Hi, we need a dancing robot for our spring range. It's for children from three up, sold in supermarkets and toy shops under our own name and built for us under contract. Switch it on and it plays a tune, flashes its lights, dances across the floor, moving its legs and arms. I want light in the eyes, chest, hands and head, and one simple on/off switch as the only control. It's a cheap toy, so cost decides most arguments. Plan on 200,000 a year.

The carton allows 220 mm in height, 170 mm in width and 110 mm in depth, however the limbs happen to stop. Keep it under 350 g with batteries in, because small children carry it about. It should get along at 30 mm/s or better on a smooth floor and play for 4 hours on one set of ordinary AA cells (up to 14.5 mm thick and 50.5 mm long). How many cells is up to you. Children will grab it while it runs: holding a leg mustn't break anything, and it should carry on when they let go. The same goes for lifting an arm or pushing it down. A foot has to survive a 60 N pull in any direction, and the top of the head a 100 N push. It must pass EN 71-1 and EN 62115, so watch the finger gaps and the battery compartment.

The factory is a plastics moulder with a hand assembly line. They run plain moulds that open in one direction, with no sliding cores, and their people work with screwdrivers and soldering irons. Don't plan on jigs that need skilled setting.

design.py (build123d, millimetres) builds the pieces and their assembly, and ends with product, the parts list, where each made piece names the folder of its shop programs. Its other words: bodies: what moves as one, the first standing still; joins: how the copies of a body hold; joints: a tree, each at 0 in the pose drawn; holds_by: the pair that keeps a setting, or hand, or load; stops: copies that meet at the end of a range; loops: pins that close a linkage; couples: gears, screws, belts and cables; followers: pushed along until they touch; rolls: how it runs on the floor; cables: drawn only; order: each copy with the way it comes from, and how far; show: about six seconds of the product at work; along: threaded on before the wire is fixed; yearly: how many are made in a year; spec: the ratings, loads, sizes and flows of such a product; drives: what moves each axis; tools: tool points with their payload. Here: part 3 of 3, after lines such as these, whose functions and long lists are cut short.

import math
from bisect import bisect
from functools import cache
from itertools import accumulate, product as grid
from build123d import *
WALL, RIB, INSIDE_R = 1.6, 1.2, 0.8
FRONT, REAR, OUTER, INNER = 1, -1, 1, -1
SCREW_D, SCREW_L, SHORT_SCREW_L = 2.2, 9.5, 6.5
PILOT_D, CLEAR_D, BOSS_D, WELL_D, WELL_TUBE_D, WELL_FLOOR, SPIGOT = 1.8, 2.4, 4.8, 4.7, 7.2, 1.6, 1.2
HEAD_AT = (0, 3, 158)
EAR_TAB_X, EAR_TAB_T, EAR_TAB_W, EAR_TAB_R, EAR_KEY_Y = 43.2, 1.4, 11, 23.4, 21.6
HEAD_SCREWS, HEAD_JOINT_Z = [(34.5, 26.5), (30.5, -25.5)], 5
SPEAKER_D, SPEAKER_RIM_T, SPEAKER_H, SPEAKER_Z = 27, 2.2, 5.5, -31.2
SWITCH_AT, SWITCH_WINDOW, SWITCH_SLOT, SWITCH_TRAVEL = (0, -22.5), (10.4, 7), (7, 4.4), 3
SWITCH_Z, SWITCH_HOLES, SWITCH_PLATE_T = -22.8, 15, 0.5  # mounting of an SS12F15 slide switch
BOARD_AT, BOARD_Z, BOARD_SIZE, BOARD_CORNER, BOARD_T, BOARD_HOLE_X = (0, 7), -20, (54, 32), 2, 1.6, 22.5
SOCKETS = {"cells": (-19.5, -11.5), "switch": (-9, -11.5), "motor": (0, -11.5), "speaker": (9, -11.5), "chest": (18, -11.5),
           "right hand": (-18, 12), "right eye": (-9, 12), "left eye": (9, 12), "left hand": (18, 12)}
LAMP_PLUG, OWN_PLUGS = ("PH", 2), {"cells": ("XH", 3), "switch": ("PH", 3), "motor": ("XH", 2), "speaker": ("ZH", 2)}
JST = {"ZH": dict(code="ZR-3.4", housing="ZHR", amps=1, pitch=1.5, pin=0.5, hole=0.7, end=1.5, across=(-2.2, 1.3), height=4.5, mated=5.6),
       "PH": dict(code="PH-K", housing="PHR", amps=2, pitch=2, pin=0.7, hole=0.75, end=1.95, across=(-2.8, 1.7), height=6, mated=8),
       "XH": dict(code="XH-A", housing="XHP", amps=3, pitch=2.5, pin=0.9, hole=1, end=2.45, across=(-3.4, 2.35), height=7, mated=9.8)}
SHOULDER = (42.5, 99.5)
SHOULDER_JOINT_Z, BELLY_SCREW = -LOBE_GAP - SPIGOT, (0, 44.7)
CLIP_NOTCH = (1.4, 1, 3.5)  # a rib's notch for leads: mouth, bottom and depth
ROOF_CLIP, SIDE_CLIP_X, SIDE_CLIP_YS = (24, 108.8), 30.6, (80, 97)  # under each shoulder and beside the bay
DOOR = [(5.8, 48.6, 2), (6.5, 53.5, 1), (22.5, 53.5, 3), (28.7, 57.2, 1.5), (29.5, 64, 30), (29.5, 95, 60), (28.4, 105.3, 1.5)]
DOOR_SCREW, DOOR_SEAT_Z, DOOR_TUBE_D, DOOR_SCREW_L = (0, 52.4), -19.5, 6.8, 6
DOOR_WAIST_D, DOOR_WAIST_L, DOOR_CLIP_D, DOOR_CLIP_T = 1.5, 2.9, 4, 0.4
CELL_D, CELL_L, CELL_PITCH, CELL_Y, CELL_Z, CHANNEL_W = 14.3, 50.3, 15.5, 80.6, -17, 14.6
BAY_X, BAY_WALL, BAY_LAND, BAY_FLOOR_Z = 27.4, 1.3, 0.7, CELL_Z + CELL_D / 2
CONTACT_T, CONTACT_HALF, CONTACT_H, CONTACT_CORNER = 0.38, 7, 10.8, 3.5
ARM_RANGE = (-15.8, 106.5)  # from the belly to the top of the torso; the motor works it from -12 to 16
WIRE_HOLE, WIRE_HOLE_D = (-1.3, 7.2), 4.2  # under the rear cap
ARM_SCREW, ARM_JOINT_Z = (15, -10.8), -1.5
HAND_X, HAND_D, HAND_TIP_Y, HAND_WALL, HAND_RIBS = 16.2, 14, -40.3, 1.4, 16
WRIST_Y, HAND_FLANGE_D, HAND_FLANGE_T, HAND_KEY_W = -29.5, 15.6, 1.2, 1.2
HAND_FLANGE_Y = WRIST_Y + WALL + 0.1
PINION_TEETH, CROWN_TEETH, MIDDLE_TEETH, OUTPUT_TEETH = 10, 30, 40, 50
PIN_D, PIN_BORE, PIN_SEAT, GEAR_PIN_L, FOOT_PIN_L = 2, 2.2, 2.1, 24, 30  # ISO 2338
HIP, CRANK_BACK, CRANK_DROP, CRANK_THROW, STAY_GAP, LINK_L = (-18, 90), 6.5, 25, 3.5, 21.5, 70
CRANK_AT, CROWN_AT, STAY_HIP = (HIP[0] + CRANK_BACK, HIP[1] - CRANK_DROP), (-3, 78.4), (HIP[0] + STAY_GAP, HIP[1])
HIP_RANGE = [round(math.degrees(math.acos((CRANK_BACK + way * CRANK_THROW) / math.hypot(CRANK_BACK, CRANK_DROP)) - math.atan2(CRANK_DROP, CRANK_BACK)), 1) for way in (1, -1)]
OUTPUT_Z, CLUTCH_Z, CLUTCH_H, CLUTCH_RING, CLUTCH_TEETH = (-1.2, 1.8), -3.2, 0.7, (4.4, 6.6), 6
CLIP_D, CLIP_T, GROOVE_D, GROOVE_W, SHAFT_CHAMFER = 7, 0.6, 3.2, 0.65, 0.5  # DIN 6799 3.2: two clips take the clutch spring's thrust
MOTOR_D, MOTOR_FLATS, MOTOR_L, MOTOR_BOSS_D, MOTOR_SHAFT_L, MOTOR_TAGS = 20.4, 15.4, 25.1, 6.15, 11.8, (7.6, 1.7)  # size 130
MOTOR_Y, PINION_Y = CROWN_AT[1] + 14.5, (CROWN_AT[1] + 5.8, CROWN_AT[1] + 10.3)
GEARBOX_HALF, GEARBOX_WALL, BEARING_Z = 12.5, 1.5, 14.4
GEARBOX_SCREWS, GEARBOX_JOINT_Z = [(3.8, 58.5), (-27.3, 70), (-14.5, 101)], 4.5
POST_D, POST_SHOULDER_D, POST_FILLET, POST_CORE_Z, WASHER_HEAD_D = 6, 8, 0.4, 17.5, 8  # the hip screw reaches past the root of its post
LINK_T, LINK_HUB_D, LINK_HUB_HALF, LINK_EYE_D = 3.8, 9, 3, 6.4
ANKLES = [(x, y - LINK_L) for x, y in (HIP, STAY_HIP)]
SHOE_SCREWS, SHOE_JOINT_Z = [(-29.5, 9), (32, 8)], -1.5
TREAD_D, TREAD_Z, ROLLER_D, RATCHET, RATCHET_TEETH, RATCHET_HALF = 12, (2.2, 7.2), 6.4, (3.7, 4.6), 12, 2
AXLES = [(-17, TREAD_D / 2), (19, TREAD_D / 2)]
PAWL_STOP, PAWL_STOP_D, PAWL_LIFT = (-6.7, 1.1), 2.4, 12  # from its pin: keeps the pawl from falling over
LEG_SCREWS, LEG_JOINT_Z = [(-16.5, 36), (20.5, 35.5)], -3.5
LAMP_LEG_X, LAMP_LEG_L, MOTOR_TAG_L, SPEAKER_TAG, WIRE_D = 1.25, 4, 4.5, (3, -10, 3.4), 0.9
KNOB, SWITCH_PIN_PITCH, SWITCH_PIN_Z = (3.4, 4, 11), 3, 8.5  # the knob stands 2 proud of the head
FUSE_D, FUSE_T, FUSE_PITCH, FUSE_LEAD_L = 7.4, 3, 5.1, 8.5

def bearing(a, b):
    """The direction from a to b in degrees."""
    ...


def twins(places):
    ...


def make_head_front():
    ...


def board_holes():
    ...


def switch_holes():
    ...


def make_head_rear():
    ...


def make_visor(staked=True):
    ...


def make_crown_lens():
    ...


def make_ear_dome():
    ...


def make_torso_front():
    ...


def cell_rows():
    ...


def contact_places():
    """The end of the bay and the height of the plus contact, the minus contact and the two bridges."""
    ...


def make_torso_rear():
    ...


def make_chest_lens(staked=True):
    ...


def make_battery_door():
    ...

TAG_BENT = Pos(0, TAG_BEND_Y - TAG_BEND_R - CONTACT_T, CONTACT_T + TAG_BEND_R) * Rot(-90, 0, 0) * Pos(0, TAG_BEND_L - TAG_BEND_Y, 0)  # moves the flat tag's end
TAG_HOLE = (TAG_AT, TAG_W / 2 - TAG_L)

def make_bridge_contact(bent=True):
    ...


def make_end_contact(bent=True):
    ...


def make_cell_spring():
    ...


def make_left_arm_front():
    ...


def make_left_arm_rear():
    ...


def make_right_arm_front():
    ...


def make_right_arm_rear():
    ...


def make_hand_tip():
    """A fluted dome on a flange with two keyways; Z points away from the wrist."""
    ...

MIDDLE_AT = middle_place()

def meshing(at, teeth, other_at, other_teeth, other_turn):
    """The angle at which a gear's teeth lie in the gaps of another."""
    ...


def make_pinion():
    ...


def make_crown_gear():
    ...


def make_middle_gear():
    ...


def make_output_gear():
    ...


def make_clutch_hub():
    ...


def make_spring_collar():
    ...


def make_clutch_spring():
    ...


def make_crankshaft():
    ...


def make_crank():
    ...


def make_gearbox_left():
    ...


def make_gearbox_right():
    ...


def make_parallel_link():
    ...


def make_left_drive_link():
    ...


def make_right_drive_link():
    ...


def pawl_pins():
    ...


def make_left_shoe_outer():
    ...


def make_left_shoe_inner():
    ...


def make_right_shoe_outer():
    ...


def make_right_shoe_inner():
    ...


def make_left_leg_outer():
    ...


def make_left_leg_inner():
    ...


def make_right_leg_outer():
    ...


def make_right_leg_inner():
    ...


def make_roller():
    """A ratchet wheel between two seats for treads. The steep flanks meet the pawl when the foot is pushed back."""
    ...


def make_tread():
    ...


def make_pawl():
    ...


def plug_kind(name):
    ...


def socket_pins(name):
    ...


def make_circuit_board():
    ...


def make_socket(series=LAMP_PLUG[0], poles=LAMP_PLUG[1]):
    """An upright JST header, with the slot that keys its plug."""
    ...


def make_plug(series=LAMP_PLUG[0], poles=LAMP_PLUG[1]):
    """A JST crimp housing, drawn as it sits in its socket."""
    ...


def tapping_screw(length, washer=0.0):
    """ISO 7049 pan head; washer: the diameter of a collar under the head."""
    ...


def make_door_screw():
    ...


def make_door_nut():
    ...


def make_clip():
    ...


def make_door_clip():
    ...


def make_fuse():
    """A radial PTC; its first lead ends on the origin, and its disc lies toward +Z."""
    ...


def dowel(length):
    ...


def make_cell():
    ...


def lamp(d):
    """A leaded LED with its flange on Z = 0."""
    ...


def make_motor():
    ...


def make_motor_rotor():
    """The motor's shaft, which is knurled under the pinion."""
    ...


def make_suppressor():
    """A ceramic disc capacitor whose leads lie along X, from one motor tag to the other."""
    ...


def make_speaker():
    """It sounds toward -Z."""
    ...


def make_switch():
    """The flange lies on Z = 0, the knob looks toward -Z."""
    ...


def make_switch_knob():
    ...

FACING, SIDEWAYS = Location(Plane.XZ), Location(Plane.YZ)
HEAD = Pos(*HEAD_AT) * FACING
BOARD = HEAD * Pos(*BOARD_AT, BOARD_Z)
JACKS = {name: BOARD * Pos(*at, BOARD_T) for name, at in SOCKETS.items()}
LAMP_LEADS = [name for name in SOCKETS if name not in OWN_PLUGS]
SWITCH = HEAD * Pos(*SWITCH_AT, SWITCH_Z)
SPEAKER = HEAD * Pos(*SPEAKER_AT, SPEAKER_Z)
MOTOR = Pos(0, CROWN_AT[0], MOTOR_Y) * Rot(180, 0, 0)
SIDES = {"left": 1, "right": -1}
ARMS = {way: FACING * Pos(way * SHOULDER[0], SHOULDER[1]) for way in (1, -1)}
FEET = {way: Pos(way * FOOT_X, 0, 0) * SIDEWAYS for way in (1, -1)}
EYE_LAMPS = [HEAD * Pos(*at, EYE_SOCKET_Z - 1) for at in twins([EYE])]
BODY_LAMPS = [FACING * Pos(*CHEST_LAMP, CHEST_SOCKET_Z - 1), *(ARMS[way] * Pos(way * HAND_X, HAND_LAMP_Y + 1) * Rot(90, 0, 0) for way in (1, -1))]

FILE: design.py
CRANK_TURN = 90  # the right crank pin is up, the left one down, and the feet stand abreast
MIDDLE_TURN = meshing(MIDDLE_AT, PINION_TEETH, CRANK_AT, OUTPUT_TEETH, CRANK_TURN)
CROWN_TURN = meshing(CROWN_AT, PINION_TEETH, MIDDLE_AT, MIDDLE_TEETH, MIDDLE_TURN)
PINION_TURN = 180 + (CROWN_TURN - 90) * CROWN_TEETH / PINION_TEETH + 180 / PINION_TEETH
RATIO = CROWN_TEETH * MIDDLE_TEETH * OUTPUT_TEETH / PINION_TEETH ** 3


def toward(side):
    return Rot(0 if side > 0 else 180, 0, 0)


def in_wells(frame, places, z, side):
    """The places of the screws that go in from that side."""
    return [frame * Pos(*at, z + side * WELL_FLOOR) * toward(side) for at in places]


def on_shaft(at, turn, z=0.0):
    return SIDEWAYS * Pos(*at, z) * Rot(0, 0, turn)


def in_bay(way, x, height, y=-CELL_Z):
    """A place in the battery bay, with Z along x toward that end and Y rearward."""
    return Location(Plane((way * x, y, height), x_dir=(0, 0, -way), z_dir=(way, 0, 0)))


def spot(place, x=0.0, y=0.0, z=0.0):
    return [round(v, 2) for v in (place * Pos(x, y, z)).position]


TAG_EYES = [(in_bay(way, BAY_X - CONTACT_T, y, -BAY_FLOOR_Z) * TAG_BENT * Pos(*TAG_HOLE, CONTACT_T / 2)).position for way, y in contact_places()[:2]]
FUSE = Location(Plane(TAG_EYES[0] + (0, 1, -0.25), x_dir=(0, 0, 1), z_dir=(0, -1, 0)))
FUSE_MIDDLE = (FUSE * Pos(FUSE_PITCH / 2, 0, FUSE_LEAD_L)).position
FUSE_AT, FUSE_BACK = (FUSE_MIDDLE.X, FUSE_MIDDLE.Z), FUSE_MIDDLE.Y + 0.05


if __name__ == "__main__":
    low, middle, high = cell_rows()
    plate_x = BAY_X - CONTACT_T
    cells = [(-1, low), (1, middle), (-1, high)]
    screw, short_screw, hip_screw = tapping_screw(SCREW_L), tapping_screw(SHORT_SCREW_L), tapping_screw(SCREW_L, WASHER_HEAD_D)
    ear, hand, crank, stay, roller, tread, pawl = make_ear_dome(), make_hand_tip(), make_crank(), make_parallel_link(), make_roller(), make_tread(), make_pawl()
    bridge, end_contact, cell_spring, cell, socket, plug = make_bridge_contact(), make_end_contact(), make_cell_spring(), make_cell(), make_socket(), make_plug()
    gear_pin, foot_pin, eye_lamp, body_lamp = dowel(GEAR_PIN_L), dowel(FOOT_PIN_L), lamp(5), lamp(3)
    assembly = Compound(children=[
        FACING * make_torso_front(),  # Torso front-1
        FACING * make_torso_rear(),  # Torso rear-1
        FACING * make_chest_lens(),  # Chest lens-1
        FACING * make_battery_door(),  # Battery door-1
        FACING * Pos(*DOOR_SCREW, DOOR_SEAT_Z - WELL_FLOOR) * toward(REAR) * make_door_screw(),  # Door screw-1
        FACING * Pos(*DOOR_SCREW, DOOR_SEAT_Z) * make_door_clip(),  # Door clip-1
        FACING * Pos(*DOOR_SCREW, DOOR_SEAT_Z + WALL) * make_door_nut(),  # Door nut-1
        *[in_bay(way, plate_x, y, -BAY_FLOOR_Z) * end_contact for way, y in contact_places()[:2]],  # End contact
        *[in_bay(way, plate_x, y, -BAY_FLOOR_Z) * bridge for way, y in contact_places()[2:]],  # Bridge contact
        FUSE * make_fuse(),  # Fuse-1
        *[in_bay(way, -plate_x, y) * cell_spring for way, y in cells],  # Cell spring
        *[in_bay(way, plate_x - CELL_L, y) * cell for way, y in cells],  # Cell
        *[place * screw for place in in_wells(FACING, twins([SHOULDER]), SHOULDER_JOINT_Z, REAR) + in_wells(FACING, [BELLY_SCREW], 0, REAR)],  # Torso screw
        HEAD * make_head_front(),  # Head front-1
        HEAD * make_head_rear(),  # Head rear-1
        HEAD * make_visor(),  # Visor-1
        Pos(*HEAD_AT) * make_crown_lens(),  # Crown lens-1
        *[HEAD * Rot(0, way * 90, 0) * Pos(0, 0, EAR_TAB_X) * ear for way in (1, -1)],  # Ear dome
        *[place * screw for place in in_wells(HEAD, twins(HEAD_SCREWS), HEAD_JOINT_Z, REAR)],  # Head screw
        *[place * eye_lamp for place in EYE_LAMPS],  # Eye lamp
        *[place * body_lamp for place in BODY_LAMPS],  # Body lamp
        SPEAKER * make_speaker(),  # Speaker-1
        SWITCH * make_switch(),  # Switch-1
        SWITCH * Pos(-SWITCH_TRAVEL / 2, 0) * make_switch_knob(),  # Switch knob-1
        *[HEAD * Pos(*at, SWITCH_Z + SWITCH_PLATE_T) * short_screw for at in switch_holes()],  # Switch screw
        BOARD * make_circuit_board(),  # Circuit board-1
        *[JACKS[name] * socket for name in LAMP_LEADS],  # Socket
        *[JACKS[name] * plug for name in LAMP_LEADS],  # Plug
        JACKS["cells"] * make_socket(*OWN_PLUGS["cells"]),  # Socket XH3-1
        JACKS["cells"] * make_plug(*OWN_PLUGS["cells"]),  # Plug XH3-1
        JACKS["switch"] * make_socket(*OWN_PLUGS["switch"]),  # Socket PH3-1
        JACKS["switch"] * make_plug(*OWN_PLUGS["switch"]),  # Plug PH3-1
        JACKS["motor"] * make_socket(*OWN_PLUGS["motor"]),  # Socket XH2-1
        JACKS["motor"] * make_plug(*OWN_PLUGS["motor"]),  # Plug XH2-1
        JACKS["speaker"] * make_socket(*OWN_PLUGS["speaker"]),  # Socket ZH2-1
        JACKS["speaker"] * make_plug(*OWN_PLUGS["speaker"]),  # Plug ZH2-1
        *[HEAD * Pos(*at, BOARD_Z + BOARD_T) * screw for at in board_holes()],  # Board screw
        ARMS[1] * make_left_arm_front(),  # Left arm front-1
        ARMS[1] * make_left_arm_rear(),  # Left arm rear-1
        ARMS[-1] * make_right_arm_front(),  # Right arm front-1
        ARMS[-1] * make_right_arm_rear(),  # Right arm rear-1
        *[ARMS[way] * Pos(way * HAND_X, HAND_FLANGE_Y + HAND_FLANGE_T) * Rot(90, 0, 0) * hand for way in (1, -1)],  # Hand tip
        *[place * screw for way in (1, -1) for place in in_wells(ARMS[way], [(way * ARM_SCREW[0], ARM_SCREW[1])], ARM_JOINT_Z, REAR)],  # Arm screw
        SIDEWAYS * make_gearbox_left(),  # Gearbox left-1
        SIDEWAYS * make_gearbox_right(),  # Gearbox right-1
        *[place * screw for place in in_wells(SIDEWAYS, GEARBOX_SCREWS, GEARBOX_JOINT_Z, 1)],  # Gearbox screw
        MOTOR * make_motor(),  # Motor-1
        MOTOR * make_motor_rotor(),  # Motor rotor-1
        MOTOR * Rot(0, 0, bearing((0, 0), MOTOR_TAGS)) * Pos(0, 0, -MOTOR_L - MOTOR_TAG_L - 0.25) * Rot(180, 0, 0) * make_suppressor(),  # Suppressor-1
        Pos(0, CROWN_AT[0], PINION_Y[0]) * Rot(0, 0, PINION_TURN) * make_pinion(),  # Pinion-1
        on_shaft(CROWN_AT, CROWN_TURN) * make_crown_gear(),  # Crown gear-1
        on_shaft(MIDDLE_AT, MIDDLE_TURN) * make_middle_gear(),  # Middle gear-1
        *[on_shaft(at, 0, -GEAR_PIN_L / 2) * gear_pin for at in (CROWN_AT, MIDDLE_AT)],  # Gear pin
        on_shaft(CRANK_AT, CRANK_TURN) * make_output_gear(),  # Output gear-1
        on_shaft(CRANK_AT, CRANK_TURN) * make_clutch_hub(),  # Clutch hub-1
        on_shaft(CRANK_AT, CRANK_TURN, OUTPUT_Z[1]) * make_clutch_spring(),  # Clutch spring-1

        on_shaft(CRANK_AT, CRANK_TURN) * make_spring_collar(),  # Spring collar-1
        on_shaft(CRANK_AT, CRANK_TURN) * make_crankshaft(),  # Crankshaft-1
        *[on_shaft(CRANK_AT, CRANK_TURN, way * BEARING_Z) * toward(way) * make_clip() for way in (1, -1)],  # Clip
        *[on_shaft(CRANK_AT, -way * CRANK_TURN) * toward(way) * crank for way in (1, -1)],  # Crank
        FEET[1] * Pos(*HIP) * make_left_drive_link(),  # Left drive link-1
        FEET[-1] * Pos(*HIP) * make_right_drive_link(),  # Right drive link-1
        *[FEET[way] * Pos(*STAY_HIP) * stay for way in (1, -1)],  # Parallel link
        *[FEET[way] * Pos(*at, way * (LINK_HUB_HALF + 0.1)) * toward(way) * hip_screw for way in (1, -1) for at in (HIP, STAY_HIP)],  # Hip screw
        FEET[1] * make_left_shoe_outer(),  # Left shoe outer-1
        FEET[1] * make_left_shoe_inner(),  # Left shoe inner-1
        FEET[-1] * make_right_shoe_outer(),  # Right shoe outer-1
        FEET[-1] * make_right_shoe_inner(),  # Right shoe inner-1
        FEET[1] * make_left_leg_outer(),  # Left leg outer-1
        FEET[1] * make_left_leg_inner(),  # Left leg inner-1
        FEET[-1] * make_right_leg_outer(),  # Right leg outer-1
        FEET[-1] * make_right_leg_inner(),  # Right leg inner-1
        *[place * screw for way in (1, -1) for place in in_wells(FEET[way], SHOE_SCREWS, way * SHOE_JOINT_Z, -way)],  # Shoe screw
        *[place * screw for way in (1, -1) for place in in_wells(FEET[way], LEG_SCREWS, way * LEG_JOINT_Z, -way)],  # Leg screw
        *[FEET[way] * Pos(*at, -FOOT_PIN_L / 2) * foot_pin for way in (1, -1) for at in ANKLES],  # Ankle pin
        *[FEET[way] * Pos(*at, -FOOT_PIN_L / 2) * foot_pin for way in (1, -1) for at in AXLES],  # Axle
        *[FEET[way] * Pos(*at, -FOOT_PIN_L / 2) * foot_pin for way in (1, -1) for at in pawl_pins()],  # Pawl pin
        *[FEET[way] * Pos(*at) * roller for way in (1, -1) for at in AXLES],  # Roller
        *[FEET[way] * Pos(*at, end * sum(TREAD_Z) / 2) * tread for way in (1, -1) for at in AXLES for end in (1, -1)],  # Tread
        *[FEET[way] * Pos(*at) * pawl for way in (1, -1) for at in pawl_pins()],  # Pawl
    ])


# ---------------------------------------------------------------- the product

WHITE, BLACK, BLUE, NATURAL = "#f1f1f7 plastic", "#161616 plastic", "#0a46d8 clear plastic", "#ece8dc plastic"
PX, NX, PY, NY, PZ, NZ = [1, 0, 0], [-1, 0, 0], [0, 1, 0], [0, -1, 0], [0, 0, 1], [0, 0, -1]


def made(material, finish, *names, **more):
    return {name: {"folder": name.lower().replace(" ", "_"), "material": material, "finish": finish, **more} for name in names}


def bought(what, *names, **more):
    return {name: {"bought": what, **more} for name in names}


def copies(name, *numbers):
    return [f"{name}-{k}" for k in numbers]


def connector(half, name):
    """The piece that is the "Socket" or the "Plug" of a lead."""
    series, poles = plug_kind(name)
    return half if name in LAMP_LEADS else f"{half} {series}{poles}"


def connectors(half, *names):
    return [f"{connector(half, name)}-{LAMP_LEADS.index(name) + 1 if name in LAMP_LEADS else 1}" for name in names]


def plugs(*names):
    return connectors("Plug", *names)


def bought_connectors():
    pieces = {}
    for name in SOCKETS:
        series, poles = plug_kind(name)
        size = JST[series]
        for half, code, grams in (("Socket", f"B{poles}B-{size['code']}", 0.03), ("Plug", f"{size['housing']}-{poles}", 0.025)):  # grams for each mm of its row of pins
            pieces |= bought(f"{half.lower()} JST {code} {size['amps']} A", connector(half, name), finish="white plastic", material="PA6", grams=round(grams * poles * size["pitch"], 2))
    return pieces


def put(names, way=None, travel=0, **more):
    return {"put": [names] if isinstance(names, str) else names, **({"from": way, "travel": travel} if way else {}), **more}


def hinge(name, on, moves, at, axis=PX, swing=None):
    return {"name": name, "type": "hinge", "on": on, "moves": moves, "at": at, "axis": axis, **({"range": swing} if swing else {})}


def wire(colour, way, name, pole):
    """A lead along (body, point) pairs that ends in the first (0) or the last (1) pole of a plug on the board."""
    (x, y), top = socket_pins(name)[-pole], JST[plug_kind(name)[0]]["mated"]
    way = way + [("torso", spot(BOARD, x, y, BOARD_T + top + lift)) for lift in (5, 0)]
    points = [Vector(point) for _, point in way]
    steps = [(b - a) / (b - a).length ** 2 for a, b in zip(points, points[1:])]
    headings = [heading.normalized() for heading in (steps[0], *(a + b for a, b in zip(steps[:-1], steps[1:-1])), steps[-1], steps[-1])]
    return {"d": WIRE_D, "finish": f"{colour} plastic", "through": [[body, list(point), [round(v, 2) for v in heading]] for (body, point), heading in zip(way, headings)]}


def fixed(*points):
    return [("torso", point) for point in points]


def harness():
    leads = []
    clip_x, clip_z = ROOF_CLIP
    channel_y = CLIP_NOTCH[2] - BAY_FLOOR_Z - BAY_WALL - WIRE_D / 2
    for pole, (way, colour) in enumerate(((-1, "red"), (1, "black"))):
        start = spot(Pos(TAG_EYES[1])) if pole else spot(FUSE, FUSE_PITCH)
        clipped = [(way * SIDE_CLIP_X, channel_y, z + past) for z in SIDE_CLIP_YS if z > start[2] for past in (-1, 1)]
        clipped += [(way * 30.2, 7.4, 105), *((way * (clip_x + past), 2.6, clip_z) for past in (1, -1))]
        leads.append(wire(colour, fixed(start, *clipped, (way * 18.5, 3, 110.2), (way * 14.9, 3.5, 114.5), (way * 14.9, 3.5, 123), (-13 + way * 9, -9, 133), (-18 + way, -15, 143),
                                        (-18.5 + way * 1.5, -10, 152), (-19.5 + way * 2.5, 0, 153.5)), "cells", pole))
        leads.append(wire("red", fixed(spot(SWITCH, pole * SWITCH_PIN_PITCH, 0, SWITCH_PIN_Z), (-4 + 2.5 * pole, 11, 137), (-7 + way, 3, 144), (-9 + way * 2, 2.5, 151)), "switch", pole))
        leads.append(wire(colour, fixed(spot(MOTOR, way * MOTOR_TAGS[0], way * MOTOR_TAGS[1], -MOTOR_L - MOTOR_TAG_L), (way * 7, -3, 130), (way * 3, -8, 138), (way, -17, 145),
                                        (way, -13, 153), (way, 0, 153.5)), "motor", pole))
        leads.append(wire("yellow", fixed(spot(SPEAKER, way * SPEAKER_TAG[0], *SPEAKER_TAG[1:]), (4 + way * 2, 26, 145.5), (9 + way, 16, 144), (9 + way, 4.5, 144), (9 + way, 1.5, 150.5)), "speaker", pole))
        leads.append(wire(colour, fixed(spot(BODY_LAMPS[0], way * LAMP_LEG_X, 0, -LAMP_LEG_L), (way * 1.2, -21.6, 97.5), (way, -20.4, 104), (way, -16.5, 109), (way, -14.7, 114),
                                        (way, -14.7, 123), (6 + way, -18, 134), (10 + way, -22, 145), (13 + way, -14, 153), (18 + way, 0, 153.5)), "chest", pole))
        for k, (side, out) in enumerate(SIDES.items()):
            lane = out * way * 0.55
            loop = ((16.5, -12, 162), (20.5, -6, 159), (26.5, -8, 147), (33, -10, 142), (38, -11, 152), (37, -12, 168), (28, -13, 179), (17, -12, 186), (10, -6, 183), (9, 2, 177))
            leads.append(wire(colour, fixed(spot(EYE_LAMPS[k], way * LAMP_LEG_X, 0, -LAMP_LEG_L), *((out * x + way, y + lane, z) for x, y, z in loop)), f"{side} eye", pole))
            in_arm = [spot(BODY_LAMPS[1 + k], way * LAMP_LEG_X, 0, -LAMP_LEG_L)]
            in_arm += [spot(ARMS[out], out * x, y, -lane) for x, y in ((13, -16.8), (9.3, -12), (8, -5))]
            in_arm += [spot(ARMS[out], out * x * (1 + lane / 7), y * (1 + lane / 7), -z - tilt * lane)
                       for x, y, z, tilt in ((5.5, 5, 0, 1), (1.5, 7.1, 0.4, 0.5), (*WIRE_HOLE, 2.2, 0), (-4.5, 6, 5.2, 0.5))]
            slack = ((36, 6, 101.5), (34.6, 6, 98.3), (31.9, 6, 97.1), (29.3, 5.5, 98.3), (28.3, 4.2, 101.3), (28.4, 0.2, 106.4), (clip_x + 1, -2.2, clip_z), (clip_x - 1, -2.2, clip_z), (18.5, -2.2, 110.2), (14.9, -2, 114.5),
                     (14.9, -2, 123), (21, 0, 134), (31, 2, 147), (33, -2, 162), (26, -5, 173))
            in_torso = fixed(*((out * x, y + lane, z) for x, y, z in slack), (out * 18 + way, 1, 177))
            leads.append(wire(colour, [(f"{side} arm", point) for point in in_arm] + in_torso, f"{side} hand", pole))
    return leads


def limb(side):
    """The bodies, joints and steps of assembly of one side."""
    way, k, name = SIDES[side], list(SIDES).index(side), side.capitalize()
    two, out, inward = (2 * k + 1, 2 * k + 2), [way, 0, 0], [-way, 0, 0]
    part = lambda what: f"{name} {what}-1"
    foot, arm, drive, stay = (f"{side} {what}" for what in ("foot", "arm", "drive link", "parallel link"))
    pins = copies("Ankle pin", *two) + copies("Axle", *two) + copies("Pawl pin", *two)
    bodies = {arm: [part("arm front"), part("arm rear"), f"Hand tip-{k + 1}", f"Arm screw-{k + 1}", f"Body lamp-{k + 2}"], drive: [part("drive link")], stay: [f"Parallel link-{k + 1}"],
              foot: [*map(part, ("shoe outer", "shoe inner", "leg outer", "leg inner")), *copies("Shoe screw", *two), *copies("Leg screw", *two), *pins]}
    # The crank sets the swing of hips and ankles. A leg that is forced meets the end of its slot in the belly a degree further on.
    joints = [hinge(f"{side} hip", "torso", drive, spot(FEET[way], *HIP), swing=HIP_RANGE), hinge(f"{side} rear hip", "torso", stay, spot(FEET[way], *STAY_HIP), swing=HIP_RANGE),
              hinge(f"{side} ankle", drive, foot, spot(FEET[way], *ANKLES[0]), swing=[-at for at in HIP_RANGE[::-1]]), hinge(f"{side} shoulder", "torso", arm, spot(ARMS[way]), [0, -way, 0]) | {"range": list(ARM_RANGE)}]
    loops = [{"between": [drive, "crank"], "type": "slot", "at": spot(FEET[way], CRANK_AT[0], CRANK_AT[1] - way * CRANK_THROW), "axis": PX, "along": PZ},
             {"between": [stay, foot], "at": spot(FEET[way], *ANKLES[1]), "axis": PX}]
    stops = [{"joint": f"{side} shoulder", "at": at, "between": [part("arm front"), "Torso front-1"]} for at in ARM_RANGE]
    followers, wheels, joins, steps = [{"joint": f"{side} shoulder", "between": [part("arm front"), part("drive link")], "toward": -1}], [], [], []
    for n, end, axle, pivot in zip(two, ("front", "rear"), AXLES, pawl_pins()):
        roller, pawl, treads = f"{side} {end} roller", f"{side} {end} pawl", copies("Tread", 2 * n - 1, 2 * n)
        bodies |= {roller: [f"Roller-{n}", *treads], pawl: [f"Pawl-{n}"]}
        joints += [hinge(roller, foot, roller, spot(FEET[way], *axle)), hinge(pawl, foot, pawl, spot(FEET[way], *pivot)) | {"range": [-PAWL_LIFT, 0.5]}]
        followers.append({"joint": pawl, "between": [f"Pawl-{n}", f"Roller-{n}"], "toward": 1})
        stops.append({"joint": pawl, "at": -PAWL_LIFT, "between": [f"Pawl-{n}", part("shoe outer")]})
        wheels.append([roller, treads[0]])
        joins += [[tread, f"Roller-{n}", "press"] for tread in treads]  # stretched on, and keyed by the flutes
        steps.append({"group": roller, "steps": [put(f"Roller-{n}"), put(treads[0], PX, 10), put(treads[1], NX, 10)]})
    steps += [{"group": f"{side} leg", "steps": [
        put(part("shoe outer")), put(pins, inward, 35), put(f"@{side} front roller", inward, 35), put(f"@{side} rear roller", inward, 35), put(copies("Pawl", *two), inward, 25),
        put([part("drive link"), f"Parallel link-{k + 1}"], inward, 25), put(part("shoe inner"), inward, 25), put(copies("Shoe screw", *two), inward, 30),
        put(part("leg outer"), out, 30), put(part("leg inner"), inward, 30), put(copies("Leg screw", *two), inward, 30)]},
        {"group": arm, "steps": [put(part("arm front")), put([f"Hand tip-{k + 1}", f"Body lamp-{k + 2}"], PY, 15), put(part("arm rear"), PY, 15), put(f"Arm screw-{k + 1}", PY, 20)]}]
    return dict(bodies=bodies, joints=joints, loops=loops, stops=stops, followers=followers, wheels=wheels, joins=joins, steps=steps)


LEFT, RIGHT = limb("left"), limb("right")
both = lambda key: LEFT[key] + RIGHT[key]
CRANK_RPM, STRIDE = 60, round(4 * LINK_L * CRANK_THROW / CRANK_DROP, 1)  # the way made in one turn of the crank
MOTOR_NAME = "130 DC motor 4.5 V 0.7 W, 3600 rpm at 0.7 mNm, knurled shaft"

product = {
    "name": "Dancing robot toy with lights",
    "yearly": 200000,
    "pieces": {
        **made("ABS", WHITE, "Head front", "Head rear", "Torso front", "Torso rear", "Battery door", "Left leg outer", "Left leg inner", "Right leg outer", "Right leg inner"),
        **made("ABS", BLACK, "Left arm front", "Left arm rear", "Right arm front", "Right arm rear", "Left shoe outer", "Left shoe inner", "Right shoe outer", "Right shoe inner"),
        **made("PA6", BLACK, "Left drive link", "Right drive link", "Parallel link"),
        **made("ABS", BLUE, "Crown lens", "Ear dome", "Hand tip"),
        **made("ABS", BLUE, "Visor", "Chest lens", set=True),
        **made("ABS", NATURAL, "Gearbox left", "Gearbox right"),
        **made("acetal (POM)", NATURAL, "Pinion", "Middle gear", "Clutch hub", "Spring collar", "Crank", "Roller"),
        **made("PA6", NATURAL, "Crown gear", "Output gear", "Pawl"),
        **made("TPE", "dark grey rubber", "Tread"),
        **made("steel C45", "steel", "Crankshaft"),
        **made("spring steel", "steel", "Clutch spring"),
        **made("spring steel", "nickel", "Cell spring"),
        **made("steel DC01", "nickel", "End contact", "Bridge contact", set=True),
        **made("FR4", "green", "Circuit board"),
        **bought(f"TAPPING {SCREW_D}x{SCREW_L}", "Torso screw", "Head screw", "Board screw", "Arm screw", "Gearbox screw", "Shoe screw", "Leg screw"),
        **bought(f"TAPPING {SCREW_D}x{SHORT_SCREW_L}", "Switch screw"),
        **bought(f"washer-head tapping screw {SCREW_D} x {SCREW_L}", "Hip screw", finish="zinc steel", material="steel", grams=0.55,
                 threads=[{"male": True, "d": SCREW_D, "pitch": -0.99, "from": [0, 0, 0], "to": [0, 0, -SCREW_L]}]),
        **bought(f"captive pan-head screw M2 x {DOOR_SCREW_L}, cross recess, waisted to {DOOR_WAIST_D}", "Door screw", finish="zinc steel", material="steel", grams=0.22,
                 threads=[{"male": True, "d": 2, "pitch": 0.4, "from": [0, 0, -DOOR_WAIST_L], "to": [0, 0, -DOOR_SCREW_L]}]),
        **bought(f"DIN6799 {DOOR_WAIST_D}", "Door clip"),
        **bought("ISO4032 M2", "Door nut"),
        **bought(f"ISO2338 {PIN_D}x{GEAR_PIN_L}", "Gear pin"),
        **bought(f"ISO2338 {PIN_D}x{FOOT_PIN_L}", "Ankle pin", "Axle", "Pawl pin"),
        **bought(f"DIN6799 {GROOVE_D}", "Clip"),
        **bought("CELL AA", "Cell"),
        **bought("resettable PTC fuse 0.9 A 30 V", "Fuse", finish="#d8b020 plastic", material="ceramic", grams=0.3),
        **bought("LED 5", "Eye lamp"),
        **bought("LED 3", "Body lamp"),
        **bought(MOTOR_NAME, "Motor", finish="zinc steel", material="steel", grams=23),
        **bought(MOTOR_NAME, "Motor rotor", finish="steel", material="steel", grams=0.9),
        **bought("ceramic disc capacitor 100 nF 50 V", "Suppressor", finish="#c8782a plastic", material="ceramic", grams=0.2),
        **bought(f"speaker {SPEAKER_D} mm 32 ohm 0.25 W", "Speaker", finish="black plastic", material="steel", grams=5),
        **bought("slide switch 30 V 1 A", "Switch", finish="blackened steel", material="steel", grams=0.9),
        **bought("slide switch 30 V 1 A", "Switch knob", finish="#d0201a plastic", material="PA6", grams=0.1),
        **bought_connectors(),
    },
    "bodies": {
        "torso": ["Torso front-1"],
        "crank": ["Crankshaft-1", "Clutch hub-1", "Output gear-1", "Clutch spring-1", "Spring collar-1", "Clip-1", "Clip-2", "Crank-1", "Crank-2"],
        "middle gear": ["Middle gear-1"],
        "crown gear": ["Crown gear-1"],
        "rotor": ["Motor rotor-1", "Pinion-1"],
        "knob": ["Switch knob-1"],
        **LEFT["bodies"], **RIGHT["bodies"],
    },
    "joins": [
        ["Visor-1", "Head front-1", "stake"], ["Chest lens-1", "Torso front-1", "stake"],
        ["Eye lamp-1", "Head front-1", "glue"], ["Eye lamp-2", "Head front-1", "glue"], ["Body lamp-1", "Torso front-1", "glue"],
        ["Speaker-1", "Head rear-1", "glue"], ["Door nut-1", "Torso rear-1", "press"], ["Suppressor-1", "Motor-1", "solder"],
        ["Pinion-1", "Motor rotor-1", "press"], ["Clip-1", "Crankshaft-1", "snap"], ["Clip-2", "Crankshaft-1", "snap"],
        *[[name, "Crankshaft-1", "press"] for name in ("Clutch hub-1", "Spring collar-1", "Crank-1", "Crank-2")],
        # The contacts are held by their tags, which are bent over behind the floor of the bay and not upset
        *[[name, "Torso rear-1", "stake"] for name in copies("End contact", 1, 2) + copies("Bridge contact", 1, 2)],
        ["Cell spring-1", "Bridge contact-1", "solder"], ["Cell spring-2", "Bridge contact-2", "solder"], ["Cell spring-3", "End contact-2", "solder"],
        ["Fuse-1", "End contact-1", "solder"], ["Fuse-1", "Torso rear-1", "glue"], ["Door clip-1", "Door screw-1", "snap"],
        # A plug holds by its friction lock and pulls out by hand
        *[join for socket, plug in zip(connectors("Socket", *SOCKETS), plugs(*SOCKETS)) for join in ([socket, "Circuit board-1", "solder"], [plug, socket, "press"])],
        *both("joins"),
    ],
    "joints": [
        hinge("crank", "torso", "crank", spot(SIDEWAYS, *CRANK_AT)),
        hinge("middle gear", "torso", "middle gear", spot(SIDEWAYS, *MIDDLE_AT)),
        hinge("crown gear", "torso", "crown gear", spot(SIDEWAYS, *CROWN_AT)),
        hinge("rotor", "torso", "rotor", spot(MOTOR), PZ),
        {"name": "switch", "type": "slide", "on": "torso", "moves": "knob", "at": spot(SWITCH), "axis": PX, "range": [0, SWITCH_TRAVEL], "holds_by": ["Switch knob-1", "Switch-1"]},
        *both("joints"),
    ],
    "stops": [{"joint": "switch", "at": at, "between": ["Switch knob-1", "Switch-1"]} for at in (0, SWITCH_TRAVEL)] + both("stops"),
    "loops": both("loops"),
    "couples": [
        {"follows": "middle gear", "drive": "crank", "ratio": -OUTPUT_TEETH / PINION_TEETH, "between": ["Middle gear-1", "Output gear-1"]},
        {"follows": "crown gear", "drive": "middle gear", "ratio": -MIDDLE_TEETH / PINION_TEETH, "between": ["Crown gear-1", "Middle gear-1"]},
        {"follows": "rotor", "drive": "crown gear", "ratio": CROWN_TEETH / PINION_TEETH, "between": ["Pinion-1", "Crown gear-1"]},
    ],
    "followers": both("followers"),
    # 0.7 mN m through 60:1 at 70 per cent; the clutch slips at the peak
    "drives": [{"joint": "crank", "by": ["Motor-1", "Motor rotor-1"], "rated": round(0.0007 * RATIO * 0.7, 3), "peak": 0.1, "speed": CRANK_RPM * 6}],
    "tools": [{"on": f"Hand tip-{k}", "at": spot(ARMS[way], way * HAND_X, HAND_TIP_Y), "payload_kg": 0} for k, way in ((1, 1), (2, -1))],
    "rolls": {"along": NY, "wheels": both("wheels")},
    # One rail: three AA cells, 4.5 V, 0.4 A at most when running and 0.75 A with the motor stalled, through the PTC fuse on the plus contact, the cells' lead to J1,
    # polarity guard Q4 and the slide switch on J2, which stops everything.
    # Motor: transistor Q1 with diode D1, socket J3, up the neck. Speaker: across the bridge amplifier U2, through R1 and J4; 0.21 W at most, and no direct current.
    # Eye lamps: Q2, J7 and J8; with them D2 on the board, which lights crown and ears from inside.
    # Chest lamp: Q3, J5, up the front of the neck. Hand lamps: Q3, J6 and J9, round each shoulder post. All leads are 28 AWG (1.4 A).
    # Plugs: J1 is XH of three poles, J2 PH of three, J3 XH of two, J4 ZH of two, and J5 to J9 PH of two with plus, behind its resistor, on pole 1.
    # In the torso the leads lie in notched ribs, behind the links and the ledges. In the head they have loops: those of the eyes let the face come off by 80.
    # Spots of hot-melt glue, which are not drawn, hold the leads in the notches and next to each soldered end
    "cables": harness(),
    "order": [
        {"group": "motor", "steps": [put(["Motor-1", "Motor rotor-1"]), put("Pinion-1", NZ, 12), put("Suppressor-1", PZ, 10)]},
        {"group": "crankshaft", "steps": [
            put("Crankshaft-1"), put("Clutch hub-1", NX, 30), put("Clip-2", NZ, 5), put("Output gear-1", PX, 25), put("Clutch spring-1", PX, 25), put("Spring collar-1", PX, 20),
            put("Clip-1", NZ, 5)]},
        *both("steps"),
        {"group": "drive", "steps": [
            put("Gearbox right-1"), put(copies("Gear pin", 1, 2), PX, 30), put("Middle gear-1", PX, 25), put("Crown gear-1", PX, 25), put("@crankshaft", PX, 35), put("@motor", PX, 20),
            put("Gearbox left-1", PX, 25), put(copies("Gearbox screw", 1, 2, 3), PX, 20), put("Crank-1", PX, 12), put("Crank-2", NX, 12),
            put("@left leg", PX, 15), put(copies("Hip screw", 1, 2), PX, 12), put("@right leg", NX, 15), put(copies("Hip screw", 3, 4), NX, 12)]},
        {"group": "lower bridge", "steps": [put("Bridge contact-1"), put("Cell spring-1", NX, 8)]},
        {"group": "upper bridge", "steps": [put("Bridge contact-2"), put("Cell spring-2", PX, 8)]},
        {"group": "minus contact", "steps": [put("End contact-2"), put("Cell spring-3", NX, 8)]},
        {"group": "back", "steps": [
            put("Torso rear-1"), put("Door nut-1", NY, 20), put("End contact-1", PY, 30), put("@minus contact", PY, 30), put("@upper bridge", PY, 30), put("@lower bridge", PY, 30),
            put("Fuse-1", NY, 15)]},
        {"group": "face", "steps": [put("Head front-1"), put("Visor-1", NY, 20), put(copies("Eye lamp", 1, 2), PY, 40)]},
        {"group": "board", "steps": [put("Circuit board-1"), put(connectors("Socket", *SOCKETS), NY, 10)]},
        # Leads are soldered on as their parts go in
        {"group": "back of head", "steps": [
            put("Head rear-1"), put("Speaker-1", NY, 40), put(["Switch-1", "Switch knob-1"], NY, 40), put(copies("Switch screw", 1, 2), NY, 35), put("@board", NY, 35),
            put(copies("Board screw", 1, 2), NY, 35), put(plugs("switch", "speaker"), NY, 30)]},
        {"group": "door", "steps": [put("Battery door-1"), put("Door screw-1", PY, 15), put("Door clip-1", NX, 5)]},
        # The drive goes in first; each arm is then held out and set on its post, with its lever under the ledge
        put("Torso front-1"), put("Chest lens-1", NY, 15), put("Body lamp-1", PY, 35), put("@drive", PY, 80), put("@left arm", PY, 25), put("@right arm", PY, 25),
        put("@back", PY, 45), put(copies("Torso screw", 1, 2, 3), PY, 35),
        # The leads from the neck are plugged in through the open front of the head, and those of the eyes while the face is held off
        put("@back of head", PY, 40), put(plugs("cells", "motor", "chest", "right hand", "left hand"), NY, 30), put(copies("Ear dome", 1, 2), NY, 30), put("Crown lens-1", NY, 35),
        put(plugs("right eye", "left eye"), NY, 30), put("@face", NY, 35), put(copies("Head screw", 1, 2, 3, 4), PY, 45),
        put(copies("Cell", 1, 2, 3), PY, 30),
        put("@door", turn={"at": [0, 24.5, DOOR[-1][1]], "axis": PX, "angle": 5}, path=[[0, 1.8, -3], [0, 20, 0]]),
    ],
    "show": [
        {"move": {"switch": SWITCH_TRAVEL}, "seconds": 0.4},
        {"light": True, "seconds": 0.3},
        {"move": {"crank": 5 * 360, "roll": 5 * STRIDE}, "seconds": 5 * 60 / CRANK_RPM, "steady": True},
        {"move": {"switch": 0}, "seconds": 0.3},
        {"light": False, "seconds": 0.3},
    ],
    "spec": {"size": [142, 79, 200], "grams": 310, "volts": 4.5, "watts": 1.8, "run_hours": 4},
}
